**Background**
Parents and schools want to teach programming to children from eight years without a screen. We need a mechanical coding robot kit: the child builds a small wheeled robot with a gripper, sets a program by hand and watches it run. We mould and pack toy kits and buy in metal and electrical parts.

**Goals**
- A program of at least 30 steps and 1.5 m of travel before it repeats, with forward, reverse, left, right, pause and grip.
- Steps are changed by hand. The whole program lifts out without tools.
- Travel at 40 to 90 mm/s on smooth indoor floors, so that a child can follow each step.
- Two sizes of turn, near 45 and 90 degrees, each within 10 degrees.
- Pick up and carry a light ball, 70 to 95 mm across, that comes with the kit. Payload 25 g.
- A child may hold a wheel, the program or the gripper while it runs, and nothing breaks.
- Leave mounting points for other tools, to be sold later.

**Constraints**
- 100,000 kits a year.
- Factory cost under 9 US dollars, without cells and tooling.
- Side-acting cores in the moulds of three pieces at most.
- The buyer builds it with one small screwdriver; the factory makes only a few small subassemblies.
- Two AAA cells (10.5 x 44.5 mm), 3 V, reachable only with a tool. EN 71 and IEC 62115 apply.
- Ready to run, at most 300 mm long with the ball, 170 mm wide with the gripper open, and 240 mm high.
- At most 450 g with cells and ball.

The designer's answer:

**What the program has to do**

Thirty steps in 1.5 m means about 50 mm of travel per step. The program must keep advancing while the robot reverses or pauses, or it can never leave that step. It must also work four things: left turn, right turn, reverse and grip.

A straight pegged bar is the simplest carrier. At a pitch of 6.5 mm, about the least a child can handle, 30 steps take 195 mm. The bar must pass its own length, so it sweeps 390 mm and breaks the 300 mm limit. A ring repeats by itself. I give it 40 places of 9 degrees; at its 41.5 mm rim radius the pitch is 6.5 mm.

A wheel on a shaft would need the shaft drawn before the program could come out. The ring therefore has no hub. It runs on four sliding clips, two on each face. The child releases the neck's two latches, swings neck and head back 80 degrees, pulls each clip 3 mm and lifts the ring out.

**One motor that never reverses**

A second motor would need its own reduction and switched contacts, and the cost aim rules it out. Changing the polarity of one motor would run the program backwards. So the motor turns one way, the ring's drive branches off first, and a mechanical reverser sits between that branch and the wheels.

The bought 130-size motor gives 1.4 mN m at 11,500 rpm. Four stages of 36:10 and a last 28:10 give 470:1, so the axle turns at 24.5 rpm. On 51 mm wheels that is 65 mm/s. The ring turns once for 12.25 axle turns: 12.25 x 160 mm = 1.96 m.

The reduction stacks on two 2 x 36 mm steel pins, and two of its compound gears are identical.

The reverser is a carrier that swings 16 degrees about the output shaft. One idler drives the axle forward and a pair drives it back, at the same speed. A reverse peg pushes the carrier's beak aside; a spring and the tooth force return it.

**Turning and pausing without a differential**

A differential with wheel brakes adds bevel gears, and a pause would stall the drive. Instead a turn peg rocks a lever that pushes a foot down inside one wheel. The foot moves 6 mm, of which 2 mm reaches the floor, so it raises that side by 4 mm. The other wheel then swings the robot round the foot. With both feet down the drive turns freely and the ring moves on.

The foot is 33.7 mm from the middle and the driving tread 47.5 mm, an arm of 81.2 mm. A peg also carries its follower along before it lets go, so a one-place peg acts for about 15.8 degrees of the ring and a two-place peg for 24.8. At 5.45 mm of travel per degree, the turns are about 61 and 95 degrees.

**Letting a child hold it**

Two slip clutches protect the two branches. Each has six spring fingers on an acetal gear, whose ridges lie in the flutes of a nylon star. The 45-degree flanks make them slip alike both ways, and at rest the fingers are unstressed.

The axle clutch is sized for 0.15 N m. At 450 g and a friction of 1 the treads slip at 0.45 x 9.81 x 0.0255 = 0.11 N m, so it acts only when a wheel is held. The motor would give 1.4 mN m x 470 = 0.66 N m without losses, and about 0.29 with them.

The ring's clutch is sized for 0.14 N m. The 9.8:1 behind it makes that 1.4 N m at the ring, or about 1.0 after losses.

**Closing on a ball**

A task peg presses a lever on top of the front brackets. The lever's wedge spreads the jaws' heels, which closes the tips; a spring between the heels opens them again. The wedge slopes at 30 degrees, so the spring can drive it back at any friction below tan 30 = 0.58, less a little for the path. One yoke carries both jaw pivots and takes the gripping force, which keeps it out of the brackets.

The ball is 82 mm across. Its shell is 0.85 mm thick, with a thicker rim on the upper half, and it weighs about 20 g. Foam pads 7.5 mm thick take up the play of the whole chain. I estimate 0.6 N of grip at the worst play. The pads splay 15 degrees, which needs a friction of 0.27, and 25 g adds 0.245 / 1.2 = 0.20 at right angles to it. Together that is 0.34, where sponge gives about 0.8.

**Materials and moulds**

At this volume nearly everything is injection moulded.
- **ABS** makes the body, head, neck, ring, wheels and jaws.
- **Acetal** makes most gears, all pegs and the clips, which must slide or spring.
- **PA6** makes the clutch stars, so that they rub on a different plastic, and several idlers.
- **TPE** treads are moulded 2 % small and stretched on.
- **Polypropylene** makes the ball.

Most pieces draw straight out of a two-part mould. The ring's studs lie on its parting plane, so 40 radial studs need no slides. Only the head shell and the upper ball half need side cores.

The pads are cut from adhesive foam on a steel-rule die. The springs are coiled from stainless wire.

**Power and wiring**

The cells lie in the head, in a bought holder with a resettable 0.75 A fuse. A wall closes the holder's right end, and a cover with a captive screw closes the left. The lead runs inside the neck, is gripped in a slot of the rear post and plugs into a small board with the slide switch. There is no controller or sensor.

**Building and servicing**

The right body half lies open while shafts, motor, gears, reverser, axle and board go in from the left. The left half then closes over them. Brakes and wheels follow from outside, then ring, head, neck and gripper. All 14 screws are 2.6 x 8 mm, so one screwdriver serves. What the child changes often is a spring clip; what goes on once is mostly a push fit or a screwed joint.

**Check against the brief**

- **Program:** met, 40 steps against 30, with all six actions. Of the 1.96 m, one short left, right and pause take 3 x 15.8 x 5.45 mm = 0.26 m, which leaves 1.70 against 1.5. Pegs and ring come off without tools.
- **Speed:** 65 mm/s at the motor's rated speed, between 40 and 90; met by sum, to be tested on tired cells.
- **Turns:** 95 degrees by sum is within the limits, but the short turn is missed: 61 is 6 too many. The one-place peg's cam must become about 4 degrees narrower, for 45; foot slip is to be tested.
- **Ball:** 82 mm across, met. Picking it up from the floor is missed: the jaws hold it 56 mm clear of the floor, so they take it only from a stand or a hand. Before release the kit must gain a stand, one more piece and mould, that holds the ball at that height and is open toward the robot, which can only draw the ball off level as it backs away; it must be tried with the jaws. The model still lacks this stand. The buyer must also say whether that will do, because taking the ball from the floor needs a gripper that also lifts. Grip at 25 g is to be tested.
- **Held parts:** to be tested. Both clutch torques are estimates, and at slip the ring train's 10-tooth pinion takes 0.14 / 0.004 = 35 N on its teeth. By Lewis's formula that is about 35 / (3.6 x 0.8 x 0.25) = 49 MPa, near the yield of moist PA6, so the teeth must be broader or the clutch weaker.
- **Other tools:** met, with posts on the neck and mounts on the brackets.
- **Size:** met with the neck latched, about 274 mm long with the ball, 146 wide with the jaws open and 216 high with the head nodded, against 300, 170 and 240.
- **Mass:** estimated at 330 to 380 g; to be weighed.
- **Cells:** 3 V from two AAA, behind a screw: met. EN 71 and IEC 62115 are to be tested.
- **Side cores:** met, two pieces.
- **Screwdriver and factory work:** one screwdriver is met, with one screw size; soldering is the main factory job. Whether a buyer can push in the steel pins by hand is still to be worked out; if not, the factory presses them.
- **Cost:** not costed; it must be priced against the 9 dollars before release. One motor, moulded bearings, shared pieces and plain moulds serve it.
- **Volume:** moulding suits 100,000 a year; tool capacity is not yet planned.

Three weak spots stay open. A single reverse peg acts for about 13 degrees of the ring, not 9, so short reverses run long; its cam must be shortened, yet two in a row must still hold the beak. The ring's gear mesh thins to a contact ratio of about 1.1 when a foot lifts the robot; the clips' play needs a tolerance sum. The ball can creep forward between the splayed pads; flanges on the upper links catch it only while the jaws' play stays small, so they must reach further in.

design.py (build123d, millimetres) builds the pieces and their assembly, and ends with product, the parts list, where each made piece names the folder of its shop programs. Its other words: bodies: what moves as one, the first standing still; joins: how the copies of a body hold; joints: a tree, each at 0 in the pose drawn; after: joints that move first; holds_by: the pair that keeps a setting, or hand, or load; loose: taken away before the rest moves; lifted: off the floor for this move; flexible: thin and springy; stops: copies that meet at the end of a range; couples: gears, screws, belts and cables; followers: pushed along until they touch; rolls: how it runs on the floor; springs: their two ends; cables: drawn only; order: each copy with the way it comes from, and how far; show: about six seconds of the product at work; along: threaded on before the wire is fixed; limbs: a latch, tab or flap that bends as part of its piece; yearly: how many are made in a year; spec: the ratings, loads, sizes and flows of such a product; aside: pushed off its place meanwhile; drives: what moves each axis; tools: tool points with their payload. Part 1 of 3:

FILE: design.py
"""Mechanical coding robot, gripper build: one motor, a pegged program ring and cam followers, all in mouldings."""
import functools
import math

from build123d import *


# x is the robot's left, y its rear. A pair of numbers is a place (y, z) in its side view; a single level is an x.
# Pieces that are drawn in that view lie with X = y, Y = z and Z = x.
DRAFT = 0.6
WALL = 1.5
PLAY = 0.2  # running clearance
PRESS, STEEL_PRESS = 0.09, 0.03  # interference of a push fit on diameter, between mouldings and on a shaft
# The smallest push fits pair a round with a hexagon, so that six lines crush instead of the hole stretching.
NIP = 0.2  # what is plugged again and again is a clip, moulded so much closer than what it grips
LEAD_IN = 0.3


def polar(r, angle, at=(0, 0)):
    return at[0] + r * math.cos(math.radians(angle)), at[1] + r * math.sin(math.radians(angle))


def bearing(a, b):
    return math.degrees(math.atan2(b[1] - a[1], b[0] - a[0]))


def corner_angle(a, b, opposite):
    return math.degrees(math.acos((a * a + b * b - opposite * opposite) / (2 * a * b)))


def meeting(a, from_a, b, from_b, side):
    """The place at these distances from a and b, to the left (1) or right (-1) of the line between them."""
    return polar(from_a, bearing(a, b) + side * corner_angle(from_a, math.dist(a, b), from_b), a)


def turned(point, angle, about=(0, 0)):
    return polar(math.dist(about, point), bearing(about, point) + angle, about)


def less(a, b):
    return a[0] - b[0], a[1] - b[1]


# Screws: TAPPING 2.6x8 throughout
SCREW_D, SCREW_L, SCREW_HEAD = 2.6, 8, 4.9
PILOT, SCREW_HOLE, COUNTERBORE = 2.0, 2.9, 5.4
SCREW_SEAT, SCREW_TUBE = 2, 8

# Gears: 20 degree involutes
FINE, COARSE = 0.5, 0.8  # modules
PRESSURE_ANGLE = 20
PINION, WHEEL, SPOKED, IDLER, SPOOL, RING_TEETH = 10, 36, 28, 22, 35, 98
PINION_SHIFT, THINNING, MESH_PLAY = 0.3, 0.08, 0.02
FACE = 3.6
SHAFT_D, SHAFT_L, SHAFT_BORE, PIN_PLAY = 2, 36, 2.1, 0.15
POST_D, HUB_D, KEY_AF, KEY_L = 5.6, 8.4, 4.2, 2.8

# Slip clutches: spring fingers whose ridges lie in the flutes of a star, and climb out of them alike in both directions
FINGERS, FINGER_GAP, STAR_T = 6, 1.4, 2.4
AXLE_CLUTCH = dict(r=8.9, thick=0.9, lift=0.55, length=18, flutes=18)  # gives at 0.15 N m
RING_CLUTCH = dict(r=5.7, thick=1.2, lift=0.5, length=15, flutes=12)  # gives at 0.14 N m, which is 1.0 at the ring
RING_CLUTCH_ROOM = 2 * RING_CLUTCH["r"] + 4  # across its lifted fingers


def shift_of(teeth):
    return PINION_SHIFT * (teeth == PINION)


def involute(angle):
    return math.tan(angle) - angle


def centres(module, a, b):
    """Shifted teeth work at a pressure angle of their own."""
    angle = working = math.radians(PRESSURE_ANGLE)
    wanted = involute(angle) + 2 * math.tan(angle) * (shift_of(a) + shift_of(b)) / (a + b)
    for _ in range(6):
        working -= (involute(working) - wanted) / math.tan(working) ** 2
    return module * (a + b) / 2 * math.cos(angle) / math.cos(working) + MESH_PLAY


# Wheels and axle
WHEEL_D, TREAD_T, TREAD_IN, TREAD_W, CAP_D, HALF_WIDTH, SPOKES = 51, 2, 42.5, 10, 40, 58, 6
AXLE = (0, WHEEL_D / 2)
AXLE_D, AXLE_END, AXLE_AF, JOURNAL_D, HUB_AF, HUB_GRIP = 5, 51, 4.2, 6, 5.15, 7
TUBE_D, TUBE_END = 28, 37

# Program ring
RING = (25.5, 105)
PLACES = 40
STEP = 360 / PLACES
RING_TURN = -4  # where the start marker stands
BORE_R, HOLE_R, BAND_R, GROOVE_R, RIB_R, TRACK_R, RIM_R, STUD_R = 27, 29.7, 32.3, 35.6, 37, 39.3, 41.5, 44.3
BAND_X, RIB_X, RIM_X, RING_WEB = 10, 7.85, 3, 1
STUD_D, STUD_RIB, TRACK_PIN, TRACK_SLOT, MARKER_L, MARKER_RIB = 3, (4.6, 1), 2, (2.8, 1.5), 16, 1.4
TASK_R, REVERSE_R, TURN_R = 49.5, 46, 35.3  # the pegs' cam radii
TURN_X = (14.8, 17.2)
TASK_PEGS = (1, 4, 5, 8, 9, 10, 11, 14, 15, 16, 18, 19, 20, 21, 22, 23)
REVERSE_PEGS = (10, 11, 14, 15, 19, 20, 21)
LEFT_LONG_PEGS, LEFT_SHORT_PEGS = (0, 7, 15, 24, 31), (39, 6, 17, 33)
RIGHT_LONG_PEGS = (12, 23, 25, 35)

# Gearbox
OUTPUT = (25, 30)
CROWN = polar(centres(FINE, PINION, WHEEL), -33, OUTPUT)
MOTOR_TILT, MOTOR_X, MOTOR_FACE = 8, -8.3, 14.5
MOTOR_W, MOTOR_T, MOTOR_L, MOTOR_NOSE, MOTOR_TAIL = 20, 15, 25, 6, 10  # 130-size can
CROWN_X, FIRST_X, SECOND_X, CARRIER_X, TUMBLER_X, OUTPUT_X, OUTER_X, UPPER_X = -13.2, -9.3, -1, 1.4, 3.4, 7.2, 11.2, -7.6
DISC_T, COMPOUND_L, CARRIER_T, IDLER_PIN, CROWN_FLOAT = 2, 10.5, 1.8, 3, 0.05
AXLE_FACE = TUMBLER_X + FACE - CARRIER_X
HUB_X = (CARRIER_X + AXLE_FACE + 0.1, CARRIER_X + AXLE_FACE + AXLE_CLUTCH["length"])
WINDOW_GEAR, WINDOW_X, WINDOW_ARM = polar(centres(COARSE, SPOKED, SPOOL), 142, AXLE), -2.2, 5.3
SPOOL_AT = (60, 49)
RING_IDLER = meeting(OUTPUT, centres(COARSE, PINION, SPOKED), SPOOL_AT, centres(COARSE, SPOKED, SPOOL), 1)
UPPER_GEAR = meeting(SPOOL_AT, centres(COARSE, PINION, SPOKED), RING, centres(COARSE, SPOKED, RING_TEETH) + 0.1, -1)
SPOOL_PIN, SPOOL_JOURNAL, SPOOL_SLEEVE = 3.6, 6.2, 7.8

# Tumbler reverser
SWING, REVERSE_ARM, SHIFT_ARM, SHIFT_W, CARRIER_W = 16, 16, 40, 4, 5.4
BEAK_R, BEAK_ANGLE, BEAK_X = 0.5, 6, (5, 7.2)  # the task pegs pass the beak's side also when carrier and ring lean in their play
FORWARD_IDLER = meeting(OUTPUT, centres(COARSE, PINION, IDLER), AXLE, centres(COARSE, IDLER, SPOKED), -1)
SECOND_REVERSE = turned(meeting(OUTPUT, REVERSE_ARM, AXLE, centres(COARSE, PINION, SPOKED), 1), SWING, OUTPUT)
FIRST_REVERSE = meeting(OUTPUT, centres(COARSE, PINION, PINION), SECOND_REVERSE, centres(COARSE, PINION, PINION), 1)
SHIFT_TIP = turned(meeting(OUTPUT, SHIFT_ARM, RING, REVERSE_R + BEAK_R, -1), SWING, OUTPUT)
SHIFT_KNEE, SHIFT_ELBOW = polar(21.5, 88, OUTPUT), polar(REVERSE_R + 3.5, bearing(RING, SHIFT_TIP) + 4, RING)
SHIFT_TAIL, SHIFT_POST, STOP_R = polar(REVERSE_ARM, 276, OUTPUT), (41.5, 13.4), (10.5, 12.2)

# Body
HINGE, HINGE_PIN, NECK_OPEN, NECK_FOOT = (97, 97), 5, 80, (100.7, 107.1)
OPEN_FOOT = turned(NECK_FOOT, -NECK_OPEN, HINGE)
HORN = [polar(r, bearing(HINGE, OPEN_FOOT), polar(SCREW_TUBE / 2 + down, bearing(HINGE, OPEN_FOOT) - 90, OPEN_FOOT)) for r, down in ((1.2, 2.5), (1.2, 0), (-7, 0))]
SIDE_X, BOX_X, POST_X, COVER_X = 22.5, 20, 7.7, 10
BOX = [(6.6, 15), (6.6, 8.6), (44, 8.6, 4), (50.5, 15), (50.5, 37.5), (57, 39.3), (66.6, 44.8, 20), (77.5, 54.4, 20), (88.8, 69), (88, 75.5), (78, 79), (68, 73), (60, 66, 30), (48, 58.3, 30), (34, 54.8, 30), (11, 54), (8, 38)]
ARM = [(50, 39), (57, 39.8), (66.4, 45.2, 20), (77.1, 54.7, 20), (88.3, 69.1), (87.6, 75), (81, 74), (71, 61, 20), (61, 53.5, 20), (53, 50)]
NOSE = [(-36, 21), (-10, 19.5), (12, 30), (12, 54.5), (-5, 61.5), (-20, 64.5), (-35, 63), (-46, 55)]
NOSE_SWEEP = 4  # the nose falls back so far toward its sides
FLANK = [(-34.5, 50, 2), (-27.5, 25.5, 2), (-13, 22.5), (-5, 30), (6.5, 37), (9.5, 51.5), (-4, 58.3), (-28, 55, 8)]
CHEEK = [(-15, 61), (-9, 67, 2), (-3, 68.3, 3), (5, 64.8), (14, 64.6, 3), (17, 53), (9, 53.5), (-4, 60)]
POST = [(80, 77), (87, 71), (93, 79), (100.5, 86.5), *HORN, (93, 100), (86, 88)]
MOTOR_BOX = [(46, 13), (80.5, 17, 5), (78, 41, 5), (70, 49.5), (46, 39)]
TAIL = [(62, 17), (81.5, 19.5), (87.5, 5, 1.5), (83.5, 1.8), (75, 1.8, 1.5), (70, 9.5), (64, 10.5, 2)]
WINDOW = [(-9.5, 28.5, 3), (0, 28.3), (9.5, 28.5, 3), (13.4, 55, 8), (11.5, 61.8, 2.5), (0, 62), (-11.5, 61.8, 2.5), (-13.4, 55, 8)]  # as (x, z)
FRAME_W, FRAME_DEPTH, FRAME_TAB = 2, 6, 17
BODY_SCREWS = [(-23, 65.5), (6.6, 10.4), (90, 83)]
TAIL_SCREW, TAIL_PIN, CASTOR, CASTOR_D = (76.6, 13.2), (66.5, 13.3), (79.5, 4), 8
LEG_SOCKET, LOW_SOCKET, HIGH_SOCKET = (-33, 31), (-37.5, 46), (-28.7, 78)
SOCKET_X, SOCKET_D, PEG_D, PEG_L = 25.6, 8.2, 4, 5
LEG_AF, LEG_PEG_L, LEG_BOSS = 6.4, 7.5, 10.2
WALL_ENDS = ((47.2, 57.8), (58.6, 64.8))  # the top wall ends square on both sides of the spool gear

# Cradles and ring clips, along the ring's radius and across it
CRADLES = (221.5, 330)
CLIP_R, CLIP_STEM, CLIP_W, CLIP_IN, CLIP_T, CLIP_END, CLIP_TRAVEL = 52.6, 7.2, 9.8, 8, 3, 26.5, 3
CRADLE_W, CRADLE_R, BRIDGE_R, WAY_PLAY = 16.6, (36, 59), 46.5, 0.1
CLIP_BACK = CLIP_R + CLIP_STEM / 2
SHOULDER_R, SHOULDER_W, SHOULDER_PLAY, GATE_ROOM = 52, 12.4, 0.05, 0.5  # the clip's gate leaves its stub on a shoulder's end
DETENT_W, DETENT_T, DETENT_CATCH, DETENT_AT, DETENT_BENDS = 5, 1, 0.8, 2, 7.5

# Brakes
ROCKER, SPRING_POST, ROCKER_POST = (10, 61), (-5, 64.5), (7, 70)
ROCKER_X, ROCKER_PIN, ROCKER_TAIL, ROCKER_REST, ROCKER_NOSE, ROCKER_SWING, CAM_NOSE = (22.8, 36), 4, 16, 3, 5, 22, 3
STUB_D, CAP_L, SPRING_X = 2.6, 5, 27
FOOT_Y, FOOT_X, FOOT_W, FOOT_CLEAR, GUIDES, GUIDE_D, FOOT_PEGS, FOOT_PEG_L = 19, (31.7, 35.7), 8.4, 2, (18, 31), 3.4, (43, 47.2), 4
TAIL_END = polar(ROCKER_TAIL, ROCKER_REST, ROCKER)
STROKE = TAIL_END[1] - polar(ROCKER_TAIL, ROCKER_REST - ROCKER_SWING, ROCKER)[1]
# The finger adds its width to a peg's: 13 and 22 degrees of the ring swing the robot about 49 and 84 degrees round its foot.
FINGER_D, FINGER_L, FINGER_X = 2.4, 3, (TURN_X[0] - 0.5, TURN_X[1] + 1)
ROCKER_CAM = turned(meeting(ROCKER, 13.6, RING, TURN_R + FINGER_D / 2, -1), ROCKER_SWING, ROCKER)

# Switch board
BOARD_W, BOARD_H, BOARD_T, BOARD_SUNK, SWITCH_X, PLUG_X, SWITCH_TRAVEL = 28, 14, 1.6, 5.5, 5, -6, 2.2
SWITCH, SWITCH_KNOB, SWITCH_PITCH, SWITCH_HOLE = (12.7, 6.7, 6.4), 3, 4.7, 1.5  # SS12D10
LEAD_PADS, LEAD_PITCH = (-7.5, -4.6), 4.2
BOARD_SLOPE = bearing(BOX[7], BOX[8])
BOARD_AT = polar(BOARD_SUNK + BOARD_T, BOARD_SLOPE + 90, polar(9.5, BOARD_SLOPE, BOX[7]))

# Neck
NECK_R, NECK_X, NECK_IN = 53, 13, 8
HEAD_PIVOT, NECK_BOSS = (26, 163), (66.8, 147.3)
TOP_PEG, REAR_PEG, REAR_EYE, DUMMY_SCREW = (51, 164), (77, 157.5), (97, 121.8), (82.6, 117.4)
LEAD_D, LEAD_IN_NECK = 1.2, ((41.5, 167), (85, 132.5))  # where the cells' lead enters and leaves the neck
LATCH_ROOT, LATCH_BEND, LATCH_TIP, LATCH_D, LATCH_X, LATCH_CATCH = (82.5, 94), (87, 89), (100.7, 79.4), 5.6, 18, 1.2
LATCH_SLOPE, LATCH_BENDS = bearing(LATCH_BEND, LATCH_TIP), 8

# Head, about the ears' axis
NOD, HEAD_OFFSET = 11, (-10.5, 31)
HEAD_FRONT, HEAD_BACK, HEAD_FLOOR, FACE_T = -20, 30, -16, 2.5
EYE_X, EYE_Z, EYE_BORE, EYE_L, EYE_RIBS = 13.8, -3, 16.5, 12, 12
EAR_D, EAR_X, BARREL_D, BARREL_END, EAR_SCREW = 31, (26.2, 34), 28, 30, (22.5, 3.5)
STALK_W, STALK_T, STALK_PEG, STALK_GRIP = 5, 7, (4.4, 6), 8
FRICTION_CORD, FRICTION_GAP = 1.5, 1.15  # O-ring on the head's pivot
EYE_BARB_W, EYE_LEDGE = 4, 1.3
HOLDER, HOLDER_X, HOLDER_STOP = (52.6, 24.5, 13), 1.5, -25  # a stock holder for two AAA cells
HEAD_SCREW, HEAD_PEG = (-14, 23), (14, 25)
CELL_D, CELL_L, CELL_BAY = 10.3, 44.3, 10.6  # IEC LR03

# Legs
ROLLER_D, ROLLER_X, ROLLER_PIN, LEG_X, BARB = 19.5, (39.8, 44), 4, (44.3, 50), 0.4
ROLLER_CLEAR = 0.8  # over the floor, so that the drive wheels always carry
ROLLER = (-64, ROLLER_D / 2 + ROLLER_CLEAR)
LEG = [(-21.5, 21.5, 3), (-23, 29.5, 3), (-33, 27), (-42.6, 22.8), (-64, 15), (-71.5, 13.8), (-73.5, 15), (-79, 15), (-80, 14.3), (-92.7, 13, 0.8), (-88.4, 2.6, 0.8), (-72, 3.8), (-64, 5.8), (-41, 15)]

# Gripper
LEVER_NOSE = 205  # where on the ring the task pegs meet the lever
LEVER, LEVER_SWING, LEVER_X, CROSS_D, CROSS_END, CROSS_GROOVE = (-45, 99.5), 10, 13.2, 5, 28.5, (20.2, 23.8)
LUG_X, BRACKET_X, UPRIGHT, UPRIGHT_D, FORK_Z = (13.5, 19.5), 26, (21, -55.5), 4, (75, 83)
JAW_PIVOT, JAW_SPLAY, JAW_SWING = (33, -78.5), 15, 14
JAW_Z, HEEL_Z, JAW_L, JAW_FACE, JAW_T = (74.5, 93), 80.6, 53, 1, 5.6
JAW_PIN, JAW_PLAY = ((6.2, 84), (4.6, 87.8)), 0.1  # each step's diameter and top
HEEL, SPRING_Z = (29, -65.5), 85.2
HEEL_T, HEEL_W, HEEL_SEAT, FOLLOWER_D, FOLLOWER_Z = 3, 9.4, 6.4, 5, 75.5
WEDGE_ANGLE, WEDGE_R, WEDGE_ARC = 30, (30.3, 33.6), (216.5, 235.5)  # about the lever's shaft
LINK_T, LINK_W, LINK_AT, LINK_HOLES, LINK_PEGS = 6.2, 7.6, 1.2, (20.5, 70), (28, 46)
# The pads are rubber sponge of about 20 kPa at 25 % and friction 0.8; with all play taken up they still press with 0.6 N
PAD, PAD_CORNER = (43, 17, 7.5), 0.8
BALL_D, BALL_WALL, BALL_LIP, BALL_AT = 82, 0.85, 39.5, (0, -124.5, 97)
BARB_W, BARB_AT = 24, 1.15

SIDE = Plane.YZ.location


# Sketches and drafted features


def disc(d, at=(0, 0)):
    with BuildSketch() as sketch:
        with Locations(at[:2]):
            Circle(d / 2)
    return sketch.sketch


def outline(corners):
    """A polygon; a third number rounds that corner."""
    if sum(a[0] * b[1] - b[0] * a[1] for a, b in zip(corners, [*corners[1:], corners[0]])) < 0:
        corners = corners[::-1]
    with BuildSketch() as sketch:
        Polygon(*[c[:2] for c in corners], align=None)
        for c in corners:
            if len(c) > 2:
                fillet(sketch.vertices().sort_by_distance((c[0], c[1], 0))[0], c[2])
    return sketch.sketch


def box(x0, x1, y0, y1, r=0):
    return outline([(x, y, r)[: 3 if r else 2] for x, y in ((x0, y0), (x1, y0), (x1, y1), (x0, y1))])


def square(w, h, at=(0, 0), r=0):
    return box(at[0] - w / 2, at[0] + w / 2, at[1] - h / 2, at[1] + h / 2, r)


def bar(a, b, w):
    with BuildSketch() as sketch:
        with Locations(((a[0] + b[0]) / 2, (a[1] + b[1]) / 2)):
            SlotCenterToCenter(math.dist(a, b), w, rotation=bearing(a, b))
    return sketch.sketch


def strip(a, b, w):
    return along(a, bearing(a, b)) * box(0, math.dist(a, b), -w / 2, w / 2)


def hexagon(af, at=(0, 0)):
    return outline([polar(af / math.sqrt(3), 60 * k, at) for k in range(6)])


def sector(r0, r1, a0, a1, at=(0, 0)):
    with BuildSketch() as sketch:
        with BuildLine():
            for r in (r0, r1):
                ThreePointArc(polar(r, a0, at), polar(r, (a0 + a1) / 2, at), polar(r, a1, at))
            for a in (a0, a1):
                Line(polar(r0, a, at), polar(r1, a, at))
        make_face()
    return sketch.sketch


def inset(sketch, by):
    return Face(sketch.face().outer_wire().offset_2d(-by, kind=Kind.INTERSECTION))


def along(at, angle):
    return Pos(*at[:2]) * Rot(0, 0, angle)


def around(sketch, count, first=0):
    return [Rot(0, 0, first + 360 * k / count) * sketch for k in range(count)]


def prism(sketch, a, b, on=Plane.XY, draft=None, edge=0, bevel=0):
    """Solids from level a to level b that narrow toward b if they are over 3 deep; edge rounds and bevel chamfers that end."""
    draft = DRAFT * (abs(b - a) > 3.001) if draft is None else draft
    way, solids = on.z_dir * math.copysign(1, b - a), []
    for face in [f for s in (sketch if isinstance(sketch, list) else [sketch]) for f in s.faces()]:
        solid = Solid.extrude(on.offset(a).location * face, way * abs(b - a))
        if draft:
            solid = solid.draft([f for f in solid.faces() if abs(f.normal_at().dot(way)) < 0.01], Plane(on.offset(a).origin, z_dir=way), draft)
        if edge or bevel:
            rim = max(solid.faces(), key=lambda f: f.center().dot(way)).outer_wire().edges()
            solid = solid.fillet(edge, rim) if edge else solid.chamfer(bevel, None, rim)
        solids.append(solid)
    return solids


def pad(sketch, a, b, **how):
    add(prism(sketch, a, b, **how))


def pocket(sketch, a, b, **how):
    add(prism(sketch, a, b, **how), mode=Mode.SUBTRACT)


def two_sided(sketch, a, parting, b, mode=Mode.ADD, **how):
    """A feature with draft to both sides of its parting."""
    add([p.fuse(q) for p, q in zip(prism(sketch, parting, a, **how), prism(sketch, parting, b, **how))], mode=mode)


def peg(sketch, a, b, **how):
    """A pin with a lead-in; a long one tapers as the pocket does that it is pushed into."""
    pad(sketch, a, b, bevel=LEAD_IN, **how)


def seat(sketch, a, b, **how):
    """A bore without draft."""
    pocket(sketch, a, b, draft=0, **how)


def turning(corners, at=(0, 0), mode=Mode.ADD):
    """A section (radius, level) revolved about Z."""
    add(Pos(*at) * Solid.revolve(Plane.XZ.location * outline(corners).face(), 360, Axis.Z), mode=mode)


def mouth(d, level, way, at=(0, 0)):
    """The lead-in of a bore that runs that way from that level."""
    turning([(0, level), (d / 2 + LEAD_IN, level), (d / 2 - LEAD_IN, level + 2 * way * LEAD_IN), (0, level + 2 * way * LEAD_IN)], at, Mode.SUBTRACT)


def other_hand(piece, about=Plane.XY):
    with BuildPart() as part:
        add(piece)
        mirror(about=about, mode=Mode.REPLACE)
    return part.part


def tube(at, base, widest, top):
    pad(disc(SCREW_TUBE, at), widest, top, bevel=LEAD_IN, draft=DRAFT)
    if widest > base:
        pad(disc(SCREW_TUBE, at), widest, base)


def screw_tube(at, top, widest=0, base=0):
    """The left half's side of a screwed joint."""
    tube(at, base, max(widest, base), top)
    pocket(disc(COUNTERBORE + 0.2, at), top + 1, base + SCREW_SEAT)
    pocket(disc(SCREW_HOLE, at), base, base + SCREW_SEAT)


def screw_boss(at, top, widest=0):
    """The right half's side of it, drawn as on the left."""
    tube(at, 0, widest, top)
    pocket(disc(COUNTERBORE + 0.2, at), top + 1, SCREW_L - 1)
    pocket(disc(PILOT + 0.1, at), 0, SCREW_L - 1)
    mouth(PILOT, 0, 1, at)


def underpin(wall, ledge, level):
    """Where a wall stands under a ledge, its draft runs from the ledge down."""
    pad(inset(wall, -0.02 - level * math.tan(math.radians(DRAFT))) & ledge, level, 0)


@functools.cache
def teeth(count, module):
    """A spur gear's outline with a tooth on X; each flank is an arc through three points of its involute."""
    pitch, shift, angle = module * count / 2, shift_of(count), math.radians(PRESSURE_ANGLE)
    base, tip, root = pitch * math.cos(angle), pitch + module * (1 + shift), pitch - module * (1.25 - shift)
    half = lambda r: math.degrees((math.pi / 2 + 2 * shift * math.tan(angle) - THINNING) / count + involute(angle) - involute(math.acos(base / max(r, base))))
    foot = base if base > root + 0.1 else root
    edges = []
    for k in range(count):
        at = lambda r, side, k=k: polar(r, 360 * k / count + side * half(r))
        for side in (-1, 1):
            edges.append(Edge.make_three_point_arc(at(foot, side), at((foot + tip) / 2, side), at(tip, side)))
            if foot > root:
                edges.append(Edge.make_line(at(root, side), at(foot, side)))
        edges += [Edge.make_line(at(tip, -1), at(tip, 1)), Edge.make_line(at(root, 1), at(root, -1, k + 1))]
    return Face(Wire(edges))


def toothed(count, module, a, b):
    pad(teeth(count, module), a, b, draft=0)


def root_of(count, module):
    return module * (count / 2 - 1.25 + shift_of(count))


# Gears and wheels


def make_motor_pinion():
    with BuildPart() as part:
        toothed(PINION, FINE, 0, 4)
        seat(disc(SHAFT_D - 2 * STEEL_PRESS), 0, 4)
    return part.part


CROWN_LEVEL = MOTOR_X - FINE * (PINION / 2 + PINION_SHIFT) - MESH_PLAY - CROWN_X


def make_crown_gear():
    pitch, floor, tip = FINE * WHEEL / 2, CROWN_LEVEL - 1.2 * FINE, CROWN_LEVEL + 0.9 * FINE
    with BuildPart() as part:
        pad(disc(2 * pitch + 1.1), 0, floor)
        tooth = prism(outline([(-0.52, floor - 0.1), (0.52, floor - 0.1), (0.09, tip), (-0.09, tip)]), pitch - 0.7, pitch + 0.5, on=Plane.YZ)[0]
        add(around(tooth, WHEEL))
        pad(disc(7), floor, FIRST_X - 0.3 - CROWN_X, draft=10)
        toothed(PINION, FINE, FIRST_X - 0.3 - CROWN_X, FIRST_X + DISC_T + 0.6 - CROWN_X)
        pad(disc(4), FIRST_X + DISC_T + 0.6 - CROWN_X, SECOND_X - PLAY - CROWN_X)
        seat(disc(SHAFT_BORE), 0, SECOND_X - CROWN_X)
        mouth(SHAFT_BORE, 0, 1)
    return part.part


def make_compound_gear():
    with BuildPart() as part:
        toothed(WHEEL, FINE, 0, DISC_T)
        pocket(disc(2 * root_of(WHEEL, FINE) - 2.6) - disc(7.4), DISC_T, DISC_T - 0.7, draft=15)
        pad(disc(6.8), DISC_T, DISC_T + 1, draft=15)
        toothed(PINION, FINE, DISC_T + 1, COMPOUND_L)
        seat(disc(SHAFT_BORE), DISC_T + 1, COMPOUND_L)
        pocket(disc(SHAFT_BORE), DISC_T + 1, 0, draft=-DRAFT)
        mouth(SHAFT_BORE, 0, 1)
    return part.part


def vee(tip, foot, angle=0):
    """The corners of a V whose flanks lie at 45 degrees to the radius."""
    half = foot - tip + 0.2
    return [turned(p, angle) for p in ((foot, -half), (tip, -0.2), (tip, 0.2), (foot, half))]


def fingers(root, way, r, thick, lift, length, **_):
    """A clutch's fingers, sized at their tips; they stand that way from the level of their root."""
    half = 180 / FINGERS - math.degrees(FINGER_GAP / 2 / r)
    section = sector(r, r + thick, -half, half) + outline(vee(r - PLAY - lift, r + 0.2))
    add(around(prism(section, root + way * length, root, draft=-DRAFT)[0], FINGERS))


def star(r, lift, flutes, **_):
    return disc(2 * (r - PLAY)) - [outline(vee(r - PLAY - lift - 0.08, r, 360 * k / flutes)) for k in range(flutes)]


def make_output_gear():
    """Its own pinion drives the reverser, and the keyed pinion in its hub drives the ring."""
    pinion, hub = TUMBLER_X - OUTPUT_X, OUTER_X - OUTPUT_X
    with BuildPart() as part:
        toothed(WHEEL, FINE, 0, SECOND_X + COMPOUND_L - OUTPUT_X)
        toothed(PINION, COARSE, pinion, 0)
        pad(disc(HUB_D), 1.5, hub)
        seat(square(KEY_AF - PRESS, KEY_AF - PRESS), hub, hub - KEY_L - PLAY)
        mouth(KEY_AF, hub, -1)
        seat(disc(SHAFT_BORE), pinion, hub)
        mouth(SHAFT_BORE, pinion, 1)
    return part.part


def make_clutch_hub():
    """It sits on the axle's hexagon. The axle gear's fingers slip round its star only if the wheels are held."""
    length = HUB_X[1] - HUB_X[0]
    with BuildPart() as part:
        pad(star(**AXLE_CLUTCH), length - STAR_T, length)
        pad(disc(HUB_D + 0.2), length - STAR_T, 0)
        seat(hexagon(HUB_AF - PRESS), 0, HUB_GRIP + 0.5)
        pocket(disc(AXLE_D + 0.9), length, HUB_GRIP + 0.5)
        mouth(HUB_AF, 0, 1)
    return part.part


def make_keyed_pinion():
    with BuildPart() as part:
        toothed(PINION, COARSE, 0, FACE)
        peg(square(KEY_AF, KEY_AF), FACE, FACE + KEY_L)
        seat(disc(SHAFT_BORE), 0, FACE + KEY_L)
        mouth(SHAFT_BORE, 0, 1)
    return part.part


def make_reverse_idler():
    with BuildPart() as part:
        toothed(PINION, COARSE, 0, FACE)
        seat(disc(IDLER_PIN + PIN_PLAY), 0, FACE)
        mouth(IDLER_PIN + PIN_PLAY, 0, 1)
    return part.part


def spoked(bore, count=SPOKED, width=FACE, rim_t=1.6):
    rim = root_of(count, COARSE) - rim_t
    with BuildPart() as part:
        toothed(count, COARSE, 0, width)
        bays = disc(2 * rim) - disc(bore + 2.6) - square(2 * rim + 2, 1.4) - square(1.4, 2 * rim + 2)
        pocket(bays, width, width / 2 + 0.6)
        pocket(bays, 0, width / 2 - 0.6)
        seat(disc(bore), 0, width)
        mouth(bore, 0, 1)
    return part.part


def make_forward_idler():
    return spoked(IDLER_PIN + PIN_PLAY, IDLER)


def make_ring_gear():
    return spoked(POST_D + PIN_PLAY)


def make_window_gear():
    return spoked(POST_D + PIN_PLAY, SPOOL, 2 * FACE)


def make_axle_gear():
    """It turns on the axle's journal, and drives the axle through the clutch hub."""
    with BuildPart() as part:
        add(spoked(JOURNAL_D + PIN_PLAY, width=AXLE_FACE, rim_t=2.4))
        fingers(AXLE_FACE, 1, **AXLE_CLUTCH)
    return part.part


def make_spool_gear():
    """It turns on the spool pinion's sleeve. Its fingers slip when the ring is held or the jaws meet something hard, at
    16 N on a task peg and 23 N on a turn peg."""
    rim = root_of(SPOOL, COARSE) - 1.6
    with BuildPart() as part:
        toothed(SPOOL, COARSE, 0, FACE)
        pocket(disc(2 * rim) - disc(SPOOL_JOURNAL + 4) - square(2 * rim + 2, 1.4) - square(1.4, 2 * rim + 2), FACE, WALL + 0.3)
        fingers(0, -1, **RING_CLUTCH)
        seat(disc(SPOOL_JOURNAL + PIN_PLAY), 0, FACE)
        mouth(SPOOL_JOURNAL + PIN_PLAY, 0, 1)
    return part.part


def make_spool_pinion():
    """Its sleeve crosses the body from the gear under the ring's teeth to the spool gear."""
    wheel = OUTER_X - UPPER_X
    foot = wheel - RING_CLUTCH["length"]
    with BuildPart() as part:
        toothed(PINION, COARSE, 0, foot)
        pad(star(**RING_CLUTCH), foot, foot + STAR_T)
        pad(disc(SPOOL_SLEEVE), foot + STAR_T, wheel - 0.1)
        peg(disc(SPOOL_JOURNAL), wheel - 0.1, wheel + FACE, draft=0)
        for level, way in ((0, 1), (wheel + FACE, -1)):
            pocket(disc(SPOOL_PIN + PLAY), level, (wheel + FACE) / 2)
            mouth(SPOOL_PIN + PLAY, level, way)
    return part.part


def make_reverser():
    """Its spring holds it in forward, against a stop. A reverse peg pushes its beak aside, through a neutral into reverse;
    the tooth force there pushes it back out, so it returns as soon as the peg has passed."""
    forward, second, first, knee, elbow, tip, tail = (less(p, OUTPUT) for p in (FORWARD_IDLER, SECOND_REVERSE, FIRST_REVERSE, SHIFT_KNEE, SHIFT_ELBOW, SHIFT_TIP, SHIFT_TAIL))
    low, high = (x - CARRIER_X for x in BEAK_X)
    top, apex = TUMBLER_X + FACE - CARRIER_X, math.dist(elbow, tip) + BEAK_R / math.sin(math.radians(BEAK_ANGLE))
    half = apex * math.tan(math.radians(BEAK_ANGLE))
    beak = along(elbow, bearing(elbow, tip)) * outline([(0, half), (0, -half), (apex, 0, BEAK_R)])
    plate = disc(HUB_D) + [bar((0, 0), p, CARRIER_W) for p in (forward, second, knee)] + bar((0, 0), tail, SHIFT_W) + outline([(0, 0), knee, forward]) + outline([(0, 0), second, tail])
    with BuildPart() as part:
        pad(plate, 0, CARRIER_T)
        pad(bar(knee, elbow, SHIFT_W) & plate, CARRIER_T, low)
        pad(bar(knee, elbow, SHIFT_W) + beak, low, high, draft=0.5)
        peg([disc(IDLER_PIN, p) for p in (forward, second, first)] + [disc(STUB_D, tail)], CARRIER_T, top, draft=0)
        seat(disc(SHAFT_BORE), 0, CARRIER_T)
        mouth(SHAFT_BORE, 0, 1)
    return part.part


def make_axle():
    """It runs in three bearings, one of them beside its gear."""
    shoulder = TUBE_END + 4.5
    with BuildPart() as part:
        pad(disc(AXLE_D), -shoulder, shoulder, draft=0)
        for side in (1, -1):
            peg(hexagon(AXLE_AF), side * shoulder, side * AXLE_END)
        pad(disc(JOURNAL_D), 0, -3.5, draft=0, bevel=LEAD_IN)
        pad(disc(JOURNAL_D + 2.4), CARRIER_X - 0.1, 0)
        pad(disc(JOURNAL_D), 0, HUB_X[0], draft=0)
        pad(hexagon(HUB_AF), HUB_X[0], HUB_X[0] + HUB_GRIP, draft=0)
        for way in (1, -1):
            pocket(box(-0.6, 0.6, -2.8, HUB_X[0] - 0.8), way * JOURNAL_D, way * 0.9, on=Plane.XZ)
    return part.part


RIM = WHEEL_D / 2 - TREAD_T


def make_wheel():
    face, crown, cap = TREAD_W + 2.4, HALF_WIDTH - TREAD_IN, CAP_D / 2
    lean, hub, socket = TREAD_W * math.tan(math.radians(DRAFT)), TUBE_END + PLAY - TREAD_IN, TUBE_END + 4.5 - TREAD_IN
    with BuildPart() as part:
        with BuildSketch(Plane.XZ):
            with BuildLine():
                Polyline((cap - 0.3, face - 1.7), (RIM - 1.2 - lean, TREAD_W - 0.5), (RIM - 1.2, 0), (RIM - lean, 0), (RIM, TREAD_W), (RIM + 1, TREAD_W), (RIM + 0.9, TREAD_W + 0.9), (cap + 0.7, face), (cap + 0.5, face - 0.5), (cap, face - 0.5), (cap - 0.2, face))
                ThreePointArc((3, crown), (cap / 2, crown - 0.75), (cap - 0.2, face))
                ThreePointArc((3, crown - 1.6), (cap / 2, crown - 2.35), (cap - 0.3, face - 1.7))
                Polyline((3, crown), (0, crown), (0, crown - 1.6), (3, crown - 1.6))
            make_face()
        revolve(axis=Axis.Z)
        pocket(box(8, cap - 1, -3, 3, 2.5), 0, 2.5, on=Plane((0, 0, crown + 1.35), x_dir=(1, 0, -0.235), z_dir=(0.235, 0, 1)))
        spoke = outline([(3.3, 8), (RIM - 0.9, 2), (RIM - 0.9, TREAD_W), (cap, face - 1.1), (cap / 2, crown - 1.8), (3.3, crown - 1.1)])
        add(around(prism(spoke, -1, 1, on=Plane.XZ)[0] & prism(box(0, RIM, -0.45, 0.45), 1, crown, draft=-0.5)[0], SPOKES, 30))
        pad(disc(8), crown - 1.3, hub, bevel=LEAD_IN)
        pocket(disc(AXLE_D + 0.4), hub, socket)
        pocket(hexagon(AXLE_AF - PRESS), socket, AXLE_END + 0.5 - TREAD_IN)
        pocket(disc(3.6), AXLE_END + 0.5 - TREAD_IN, crown - 1.6)
    return part.part


def make_tread():
    """It is 2 % under the rim's size and is stretched on."""
    outer, grip, lean = WHEEL_D / 2, RIM - 0.5, TREAD_W * math.tan(math.radians(DRAFT))
    with BuildPart() as part:
        turning([(grip - lean, 0), (outer - 0.5, 0, 0.8), (outer + 0.03, TREAD_W / 2, 15), (outer - 0.5, TREAD_W, 0.4), (grip, TREAD_W)])
    return part.part


# Program ring and pegs


def make_program_ring():
    with BuildPart() as part:
        two_sided(disc(2 * BAND_R) - disc(2 * BORE_R), -BAND_X, 0, BAND_X)
        pad(disc(2 * GROOVE_R + 1) - disc(2 * BAND_R - 1), -RING_WEB, RING_WEB)
        two_sided(disc(2 * RIM_R) - disc(2 * GROOVE_R), -RIM_X, 0, RIM_X, draft=1)
        pad(disc(2 * RIB_R) - disc(2 * GROOVE_R + 0.15), RIM_X, RIB_X, draft=1.2)
        pad(teeth(RING_TEETH, COARSE) - disc(2 * GROOVE_R + 0.15).face(), -RIM_X, -RIB_X)
        two_sided(around(box(BAND_R - 0.5, GROOVE_R + 0.5, -0.6, 0.6), 8), -RIM_X + 0.5, 0, RIM_X - 0.5, draft=DRAFT)
        stud = prism(disc(STUD_D), RIM_R - 0.5, STUD_R, on=Plane.YZ, draft=0, bevel=LEAD_IN)[0]
        add(around(stud.fuse(prism(square(*STUD_RIB), RIM_R - 0.5, STUD_R - LEAD_IN, on=Plane.YZ)[0]), PLACES))
        for side in (1, -1):
            pocket(around(disc(STUD_D, (HOLE_R, 0)), PLACES), side * BAND_X, side * WALL / 2)
        pocket(around(disc(TRACK_PIN, (TRACK_R, 0)), PLACES), RIM_X, -WALL)
        pocket(around(square(*TRACK_SLOT, (TRACK_R, 0)), PLACES, STEP / 2), RIM_X, -WALL, draft=3)
        two_sided(around(box(BORE_R - 0.9, BORE_R + 0.5, -0.6, 0.6), 8)[1:], -MARKER_L / 2, 0, MARKER_L / 2)
        two_sided(box(BORE_R - MARKER_RIB, BORE_R + 0.5, -MARKER_RIB / 2, MARKER_RIB / 2), -MARKER_L / 2 + 1, 0, MARKER_L / 2 - 1)
    return part.part


def make_start_marker():
    back = BORE_R - 0.08
    with BuildPart() as part:
        pad(square(3.8, MARKER_L), back, back - 2.7, on=Plane.YZ, edge=0.4)
        pocket(square(MARKER_RIB - PRESS, MARKER_L - 1.9), back, BORE_R - MARKER_RIB, on=Plane.YZ)
        pocket(square(0.8, MARKER_L) + disc(2.2), back - 2.7, back - 2.4, on=Plane.YZ)
    return part.part


def make_task_peg():
    """A clip: its two cheeks spring onto a stud, whose ribs enter the slit between them."""
    half = STEP / 2 - 0.1
    with BuildPart() as part:
        with BuildSketch() as profile:
            add(sector(RIM_R, TASK_R, -half, half))
            fillet(profile.vertices().group_by(Axis.X)[-1], 0.5)
        extrude(amount=RIM_X, both=True)
        add(prism(square(12, 2 * RIM_X - 0.1), TASK_R + 0.1, RIM_R - 1, on=Plane.YZ), mode=Mode.INTERSECT)
        pocket([square(4.8, 2, (0, z)) for z in (-3.25, 3.25)], RIM_R - 1, TASK_R - 1.2, on=Plane.YZ)
        pocket(square(10, STUD_RIB[1] + 0.5) + [square(3, 3.2, (y, 0)) for y in (-3.8, 3.8)], RIM_R - 1, TASK_R - 1.4, on=Plane.YZ)
        seat(disc(STUD_D + 0.05) & square(5, STUD_D - NIP), RIM_R - 2, TASK_R - 1.4, on=Plane.YZ)
    return part.part


def make_reverse_peg():
    """Its pin enters a hole; the tongue beside it springs against the sloping wall of the next slot."""
    half, near = STEP / 2 - 0.1, (NIP - TRACK_SLOT[1]) / 2
    with BuildPart() as part:
        pad(sector(RIB_R + 0.05, REVERSE_R, -half, half), RIM_X, RIB_X - 0.7, bevel=LEAD_IN)
        pocket(square(4.6, 4.7, (REVERSE_R - 3.3, 0)), RIM_X, RIB_X - 1.7)
        peg(disc(TRACK_PIN - 0.05, (TRACK_R, NIP / 2)), RIM_X, -1.2)
        pad(along((0, 0), STEP / 2) * box(TRACK_R - 1.1, TRACK_R + 1.1, near, near + 0.9), RIM_X, -1.2, draft=0, bevel=0.2)
    return part.part


def turn_peg(places):
    """A cam plate that stands off the ring's face on one pin for each place that it covers. Its tongue springs against the bore."""
    half, inner = places * STEP / 2 - 0.1, BORE_R - 3.5
    pins = [STEP * (k - (places - 1) / 2) for k in range(places)]
    bore = BORE_R + BAND_X * math.tan(math.radians(DRAFT))
    with BuildPart() as part:
        turning([(inner, TURN_X[0]), (TURN_R, TURN_X[0]), (TURN_R, TURN_X[1] - 0.8), (TURN_R - 3.5, TURN_X[1] + 0.5), (inner, TURN_X[1] - 0.8)])
        add(prism(outline([(0, 0), polar(2 * TURN_R, -half), polar(2 * TURN_R, half)]), TURN_X[0], TURN_X[1] + 0.6), mode=Mode.INTERSECT)
        peg([disc(STUD_D + 0.05, polar(HOLE_R - NIP / 2, a)) for a in pins], TURN_X[0], BAND_X - 5)
        pad([along((0, 0), a) * box(HOLE_R, BAND_R - 0.2, -0.7, 0.7) for a in pins], TURN_X[0], BAND_X)
        pad(sector(bore - 1.1, bore + NIP / 2 + 0.05, -half + 0.6, half - 0.6), TURN_X[0], BAND_X - 1.7, bevel=0.4)
        pad([along((0, 0), a) * box(inner + 1.3, bore - 0.7, -0.5, 0.5) for a in pins], TURN_X[0], BAND_X - 1.3)
    return part.part


def make_long_turn_peg():
    return turn_peg(2)


def make_short_turn_peg():
    return turn_peg(1)


def make_ring_clip():
    """Its hook runs in the groove of the ring's face, and its shoulders take the hook's pull, so that the ring stays in mesh.
    A detent keeps it in until it is pulled with about 10 N."""
    far, crest = CLIP_BACK, CLIP_BACK + WAY_PLAY + 0.1 + DETENT_CATCH
    leaf = [(far - DETENT_T - 0.1, CLIP_IN), (far, CLIP_IN), (far + 0.07, DETENT_AT + 0.1), (crest, DETENT_AT - DETENT_CATCH), (crest, 0.8), (far + 0.2, 0.4), (far - DETENT_T + 0.05, 0.4)]
    with BuildPart() as part:
        pad(box(BAND_R - 1, far, -CLIP_W / 2, CLIP_W / 2) - disc(2 * BAND_R + 0.1), CLIP_IN, CLIP_IN + CLIP_T)
        pad(box(SHOULDER_R, far, -SHOULDER_W / 2, SHOULDER_W / 2), CLIP_IN, CLIP_IN + CLIP_T)
        pad(sector(BAND_R + 0.05, GROOVE_R, -7, 7), CLIP_IN, RIB_X - CLIP_TRAVEL + 0.4, bevel=0.4)
        grip = [(CRADLE_R[0] + 0.3, CLIP_IN + 1), (BRIDGE_R - 1, CLIP_IN + 1), (BRIDGE_R - 1, 14, 1), (42.5, 16.5, 2), (39.5, 13.5, 3), (CRADLE_R[0] + 0.3, 13.3, 0.8)]
        for t in (-3.6, 0, 3.6):
            add(prism(square(20, 1.9, (41, t)), CLIP_IN + 1, 17)[0] & prism(outline(grip), -6, 6, on=Plane.XZ, draft=0)[0])
        add(prism(outline(leaf), -6, 6, on=Plane.XZ, draft=0)[0] & prism(square(6, DETENT_W, (far, 0)), CLIP_IN, 0)[0])
        pad(square(CLIP_STEM, CLIP_STEM, (CLIP_R, 0), 1), CLIP_IN + CLIP_T, CLIP_END)
        pocket(square(CLIP_STEM - 2.6, CLIP_STEM - 2.6, (CLIP_R, 0)), CLIP_IN, CLIP_END - SCREW_L - 0.5)
        pocket(disc(PILOT + 0.1, (CLIP_R, 0)), CLIP_END, CLIP_END - SCREW_L - 0.5)
        mouth(PILOT, CLIP_END, -1, (CLIP_R, 0))
    return part.part


def make_clip_cap():
    with BuildPart() as part:
        pad(disc(10.6), 0, 2, edge=0.6)
        pad(disc(7.4), 2, 3.6, edge=0.3)
        pocket(disc(COUNTERBORE - 0.1), 3.6, WALL)
        pocket(disc(SCREW_HOLE), 0, WALL)
    return part.part


# Brakes


def make_pin_cap():
    with BuildPart() as part:
        turning([(0, 0), (2.8, 0), (2.8, 2.4), (2.4, CAP_L), (1.7, CAP_L + 0.6), (0, CAP_L + 0.6)])
        pocket(hexagon(STUB_D - PRESS), 0, CAP_L - 0.3)
        pocket(disc(1.8), CAP_L + 0.6, CAP_L - 0.3)
        mouth(STUB_D + PLAY, 0, 1)
    return part.part


@functools.cache
def make_left_rocker():
    cam, post, tail = (less(p, ROCKER) for p in (ROCKER_CAM, ROCKER_POST, TAIL_END))
    heel, (a, b) = (-1, 9), ROCKER_X
    with BuildPart() as part:
        pad(disc(8), a, b, bevel=LEAD_IN)
        pad(outline([(-3.6, 0), (2.5, 0), (cam[0] - 1.5, cam[1]), (heel[0], 11.2), (-6, 11.5, 1.5), (-6, 6.5)]), a, a + WALL)
        two_sided(bar(heel, cam, CAM_NOSE) - disc(7, post), FINGER_X[1], a + 0.7, 33)
        pad(bar(cam, polar(FINGER_L, -85, cam), FINGER_D + 0.15), a + 0.7, FINGER_X[0])  # the turn pegs press here
        pad(strip((1.8, 2.6), (cam[0] - 0.6, cam[1] - 0.4), WALL), a + 0.7, 32.5)
        pad(disc(STUB_D, post), SPRING_X - 1, SPRING_X + 1)
        peg(disc(STUB_D, post), SPRING_X + 1, SPRING_X + 1 + CAP_L - 0.4)
        pad(disc(4.6, post), a + WALL, SPRING_X - 1)
        pad(along((0, 0), ROCKER_REST) * outline([(0, -2), (ROCKER_TAIL, -0.8), (ROCKER_TAIL, 0.8), (0, 2)]) + disc(ROCKER_NOSE, tail), 30, b - 0.4)
        pocket(disc(ROCKER_PIN + PIN_PLAY + 0.1), a, b)
        mouth(ROCKER_PIN + PLAY, a, 1)
    return part.part


def make_right_rocker():
    return other_hand(make_left_rocker())

@functools.cache
def make_left_slider():
    """Its jaw takes the rocker's tail; its tab carries the foot."""
    front, rear, top, under = FOOT_Y + FOOT_W / 2 + 0.4, 32.4, 69, 54
    section = [(31, top, 1), (44, top, 2.5), (44, under, 1), (39, under - 5), (39, 24, 1), (FOOT_X[0], 24), (FOOT_X[0], under), (31, under)]
    with BuildPart() as part:
        two_sided(box(front, rear, 24, top), 31, FOOT_X[1], 44)
        add(prism(outline(section), 0, -40, on=Plane((0, 0, 0), x_dir=(0, 0, 1), z_dir=(-1, 0, 0)), draft=0), mode=Mode.INTERSECT)
        pocket(box(front - 1, rear + 1, TAIL_END[1] - ROCKER_NOSE / 2 - PLAY, TAIL_END[1] + ROCKER_NOSE / 2 + PLAY), 31, 39.5)
        for y in (front + 2 + 2.4 * k for k in range(3)):
            pocket(square(1.1, 60, (y, 50)), 44, 41.5)
            pocket(box(y - 0.55, y + 0.55, top - 2.4, top + 1), 44, 32.5)
            pocket(box(y - 0.55, y + 0.55, 20, under + 2), 44, FOOT_X[0] + 2.5)
        pad(box(FOOT_Y - 3, front + 1.2, FOOT_PEGS[0] - 2.6, FOOT_PEGS[1] + 2.6, 1), FOOT_X[1], FOOT_X[1] + FOOT_PEG_L)
        pocket([hexagon(STUB_D - PRESS, (FOOT_Y, z)) for z in FOOT_PEGS], FOOT_X[1], FOOT_X[1] + FOOT_PEG_L)
    return part.part


def make_right_slider():
    return other_hand(make_left_slider())


def make_brake_foot():
    """It comes down on the floor inside the wheel and takes that wheel's weight."""
    middle, upright = sum(FOOT_X) / 2, Plane((0, 0, 0), x_dir=(1, 0, 0), z_dir=(0, 1, 0))
    with BuildPart() as part:
        two_sided(box(-FOOT_W / 2, FOOT_W / 2, FOOT_CLEAR + 2, 50.5), FOOT_X[0], middle, FOOT_X[1], draft=1.5)
        pad(disc(FOOT_W + 0.4, (0, -middle)), 49.6, 54, on=upright, draft=0, bevel=0.6)
        pad(disc(FOOT_W - 1, (0, -middle)), FOOT_CLEAR + 3, FOOT_CLEAR, on=upright, edge=1.2)
        two_sided(box(-6, 6, FOOT_CLEAR - 0.005, 53.9), FOOT_X[0] - 3, middle, FOOT_X[1] + 3, mode=Mode.INTERSECT)
        pocket(bar((0, GUIDES[0] + PLAY / 2), (0, GUIDES[1] + STROKE + 0.3), GUIDE_D + PLAY + 0.05), *FOOT_X)
        peg([disc(STUB_D, (0, z)) for z in FOOT_PEGS], FOOT_X[1], FOOT_X[1] + FOOT_PEG_L)
    return part.part


def coil(outer, wire, length, **_):
    """The body of a tension spring; its hooks, which lie round the posts at its ends, are left off"""
    with BuildPart() as part:
        pad(disc(outer) - disc(outer - 2 * wire), 0, length, draft=0)
    return part.part


BRAKE_SPRING = dict(outer=3.4, wire=0.3, coils=8, free=6.4, length=math.dist(SPRING_POST, ROCKER_POST) - 5.6)
REVERSER_SPRING = dict(outer=3.4, wire=0.3, coils=12, free=7, length=math.dist(SHIFT_POST, SHIFT_TAIL) - 5.6)
JAW_SPRING = dict(outer=7, wire=0.5, coils=44, free=30, length=2 * HEEL[0] - HEEL_W - 2 * PLAY)


def make_brake_spring():
    return coil(**BRAKE_SPRING)


def make_reverser_spring():
    return coil(**REVERSER_SPRING)


def make_jaw_spring():
    return coil(**JAW_SPRING)


# Body

MOTOR_FRAME = along(CROWN, MOTOR_TILT)
BOARD_FRAME = along(BOARD_AT, BOARD_SLOPE)
FROM_FRONT = Plane((0, 0, 0), x_dir=(0, 0, -1), z_dir=(1, 0, 0))  # sketches in (-x, z), levels in y
POST_WEB = strip(SHIFT_POST, (SHIFT_POST[0], BOX[2][1] + 1), 1.8)
NOSE_FACE = along(NOSE[0], bearing(NOSE[0], NOSE[-1]))  # X runs up the nose, Y out of it


def nose_form(wall=0, top=SIDE_X):
    """The nose and deck of one half: a loft whose front sweeps back toward the side."""
    sections = []
    for level in (0, top / 2, top):
        sweep = NOSE_SWEEP * (0.15 * level / SIDE_X + 0.85 * (level / SIDE_X) ** 2)
        corners = [(y + sweep * (y < -30), z + 0.3 * sweep * (y < -30) * ((z < 25) - (z > 60))) for y, z in NOSE]
        sections.append(Pos(0, 0, level) * inset(outline(corners), wall + 0.01 + level * math.tan(math.radians(DRAFT + 0.2))).outer_wire())
    return Solid.make_loft(sections)


def cradle(angle):
    """Rails, bridge and guide of one ring clip."""
    frame, (inner, outer), half = along(RING, angle), CRADLE_R, CRADLE_W / 2
    pad(frame * box(inner, outer, -half, half), CLIP_IN, 15, bevel=0.5)
    pad(frame * box(BRIDGE_R, outer - 0.2, -half + 0.2, half - 0.2), 14.4, 20.5, bevel=0.5)
    pad(frame * box(outer - 2.2, outer - 0.3, -3.5, 3.5), 20, CLIP_END)
    pad(frame * box(outer - 2.8, outer - 0.1, -half + 0.1, half - 0.1), CLIP_IN, 0)


def cradle_ways(angle):
    frame, half = along(RING, angle), CLIP_W / 2
    shoulders = box(SHOULDER_R - SHOULDER_PLAY, CLIP_BACK + WAY_PLAY, -SHOULDER_W / 2 - GATE_ROOM, SHOULDER_W / 2 + GATE_ROOM)
    pocket(frame * box(30, BRIDGE_R, -half - PLAY, half + PLAY), CLIP_IN + CLIP_T + CLIP_TRAVEL, 21)
    pocket(frame * (box(30, CLIP_BACK + WAY_PLAY, -half - WAY_PLAY, half + WAY_PLAY) + shoulders), CLIP_IN + CLIP_T + CLIP_TRAVEL, 0, draft=-DRAFT)
    pocket(frame * box(CLIP_R, CLIP_BACK + DETENT_CATCH + 0.5, -DETENT_W / 2 - 0.4, DETENT_W / 2 + 0.4), 0, DETENT_AT + 0.05)
    pocket(frame * square(CLIP_STEM + PLAY, CLIP_STEM + PLAY, (CLIP_R, 0), 0.8), CLIP_IN + CLIP_T + CLIP_TRAVEL, CLIP_END + 1)


def tail():
    """Half of the tail, with half the castor's socket."""
    pad(outline(TAIL), 0, COVER_X - 0.5)
    pocket(inset(outline(TAIL), WALL) - outline(MOTOR_BOX), COVER_X, WALL)
    add(Pos(*CASTOR) * Solid.make_sphere(CASTOR_D / 2 + WALL) & prism(inset(outline(TAIL), 0.5), 0, COVER_X)[0])
    add(Pos(*CASTOR) * Solid.make_sphere(CASTOR_D / 2 + 0.1), mode=Mode.SUBTRACT)
    pocket(disc(3.2, (CASTOR[0], CASTOR[1] + 0.8)), COVER_X, 0)


def axle_bearing(left):
    """The left boss keeps the clutch hub on; the right one reaches in to the gear, on three ribs."""
    end, bore = (HUB_X[1] + 2 * PLAY, AXLE_D + 0.4) if left else (2 * PLAY, JOURNAL_D + PLAY)
    pad(disc(bore + 2.2, AXLE), end, TUBE_END - 1, draft=-DRAFT)
    if not left:
        pad([along(AXLE, a) * box(bore / 2 + 0.5, TUBE_D / 2 - 1, -0.45, 0.45) for a in (10, 120, 250)], 4, TUBE_END - 1, draft=-0.5)
    turning([(0, end), (bore / 2, end), (AXLE_D / 2 + PLAY / 2, TUBE_END), (0, TUBE_END)], AXLE, Mode.SUBTRACT)
    mouth(bore, end, 1, AXLE)
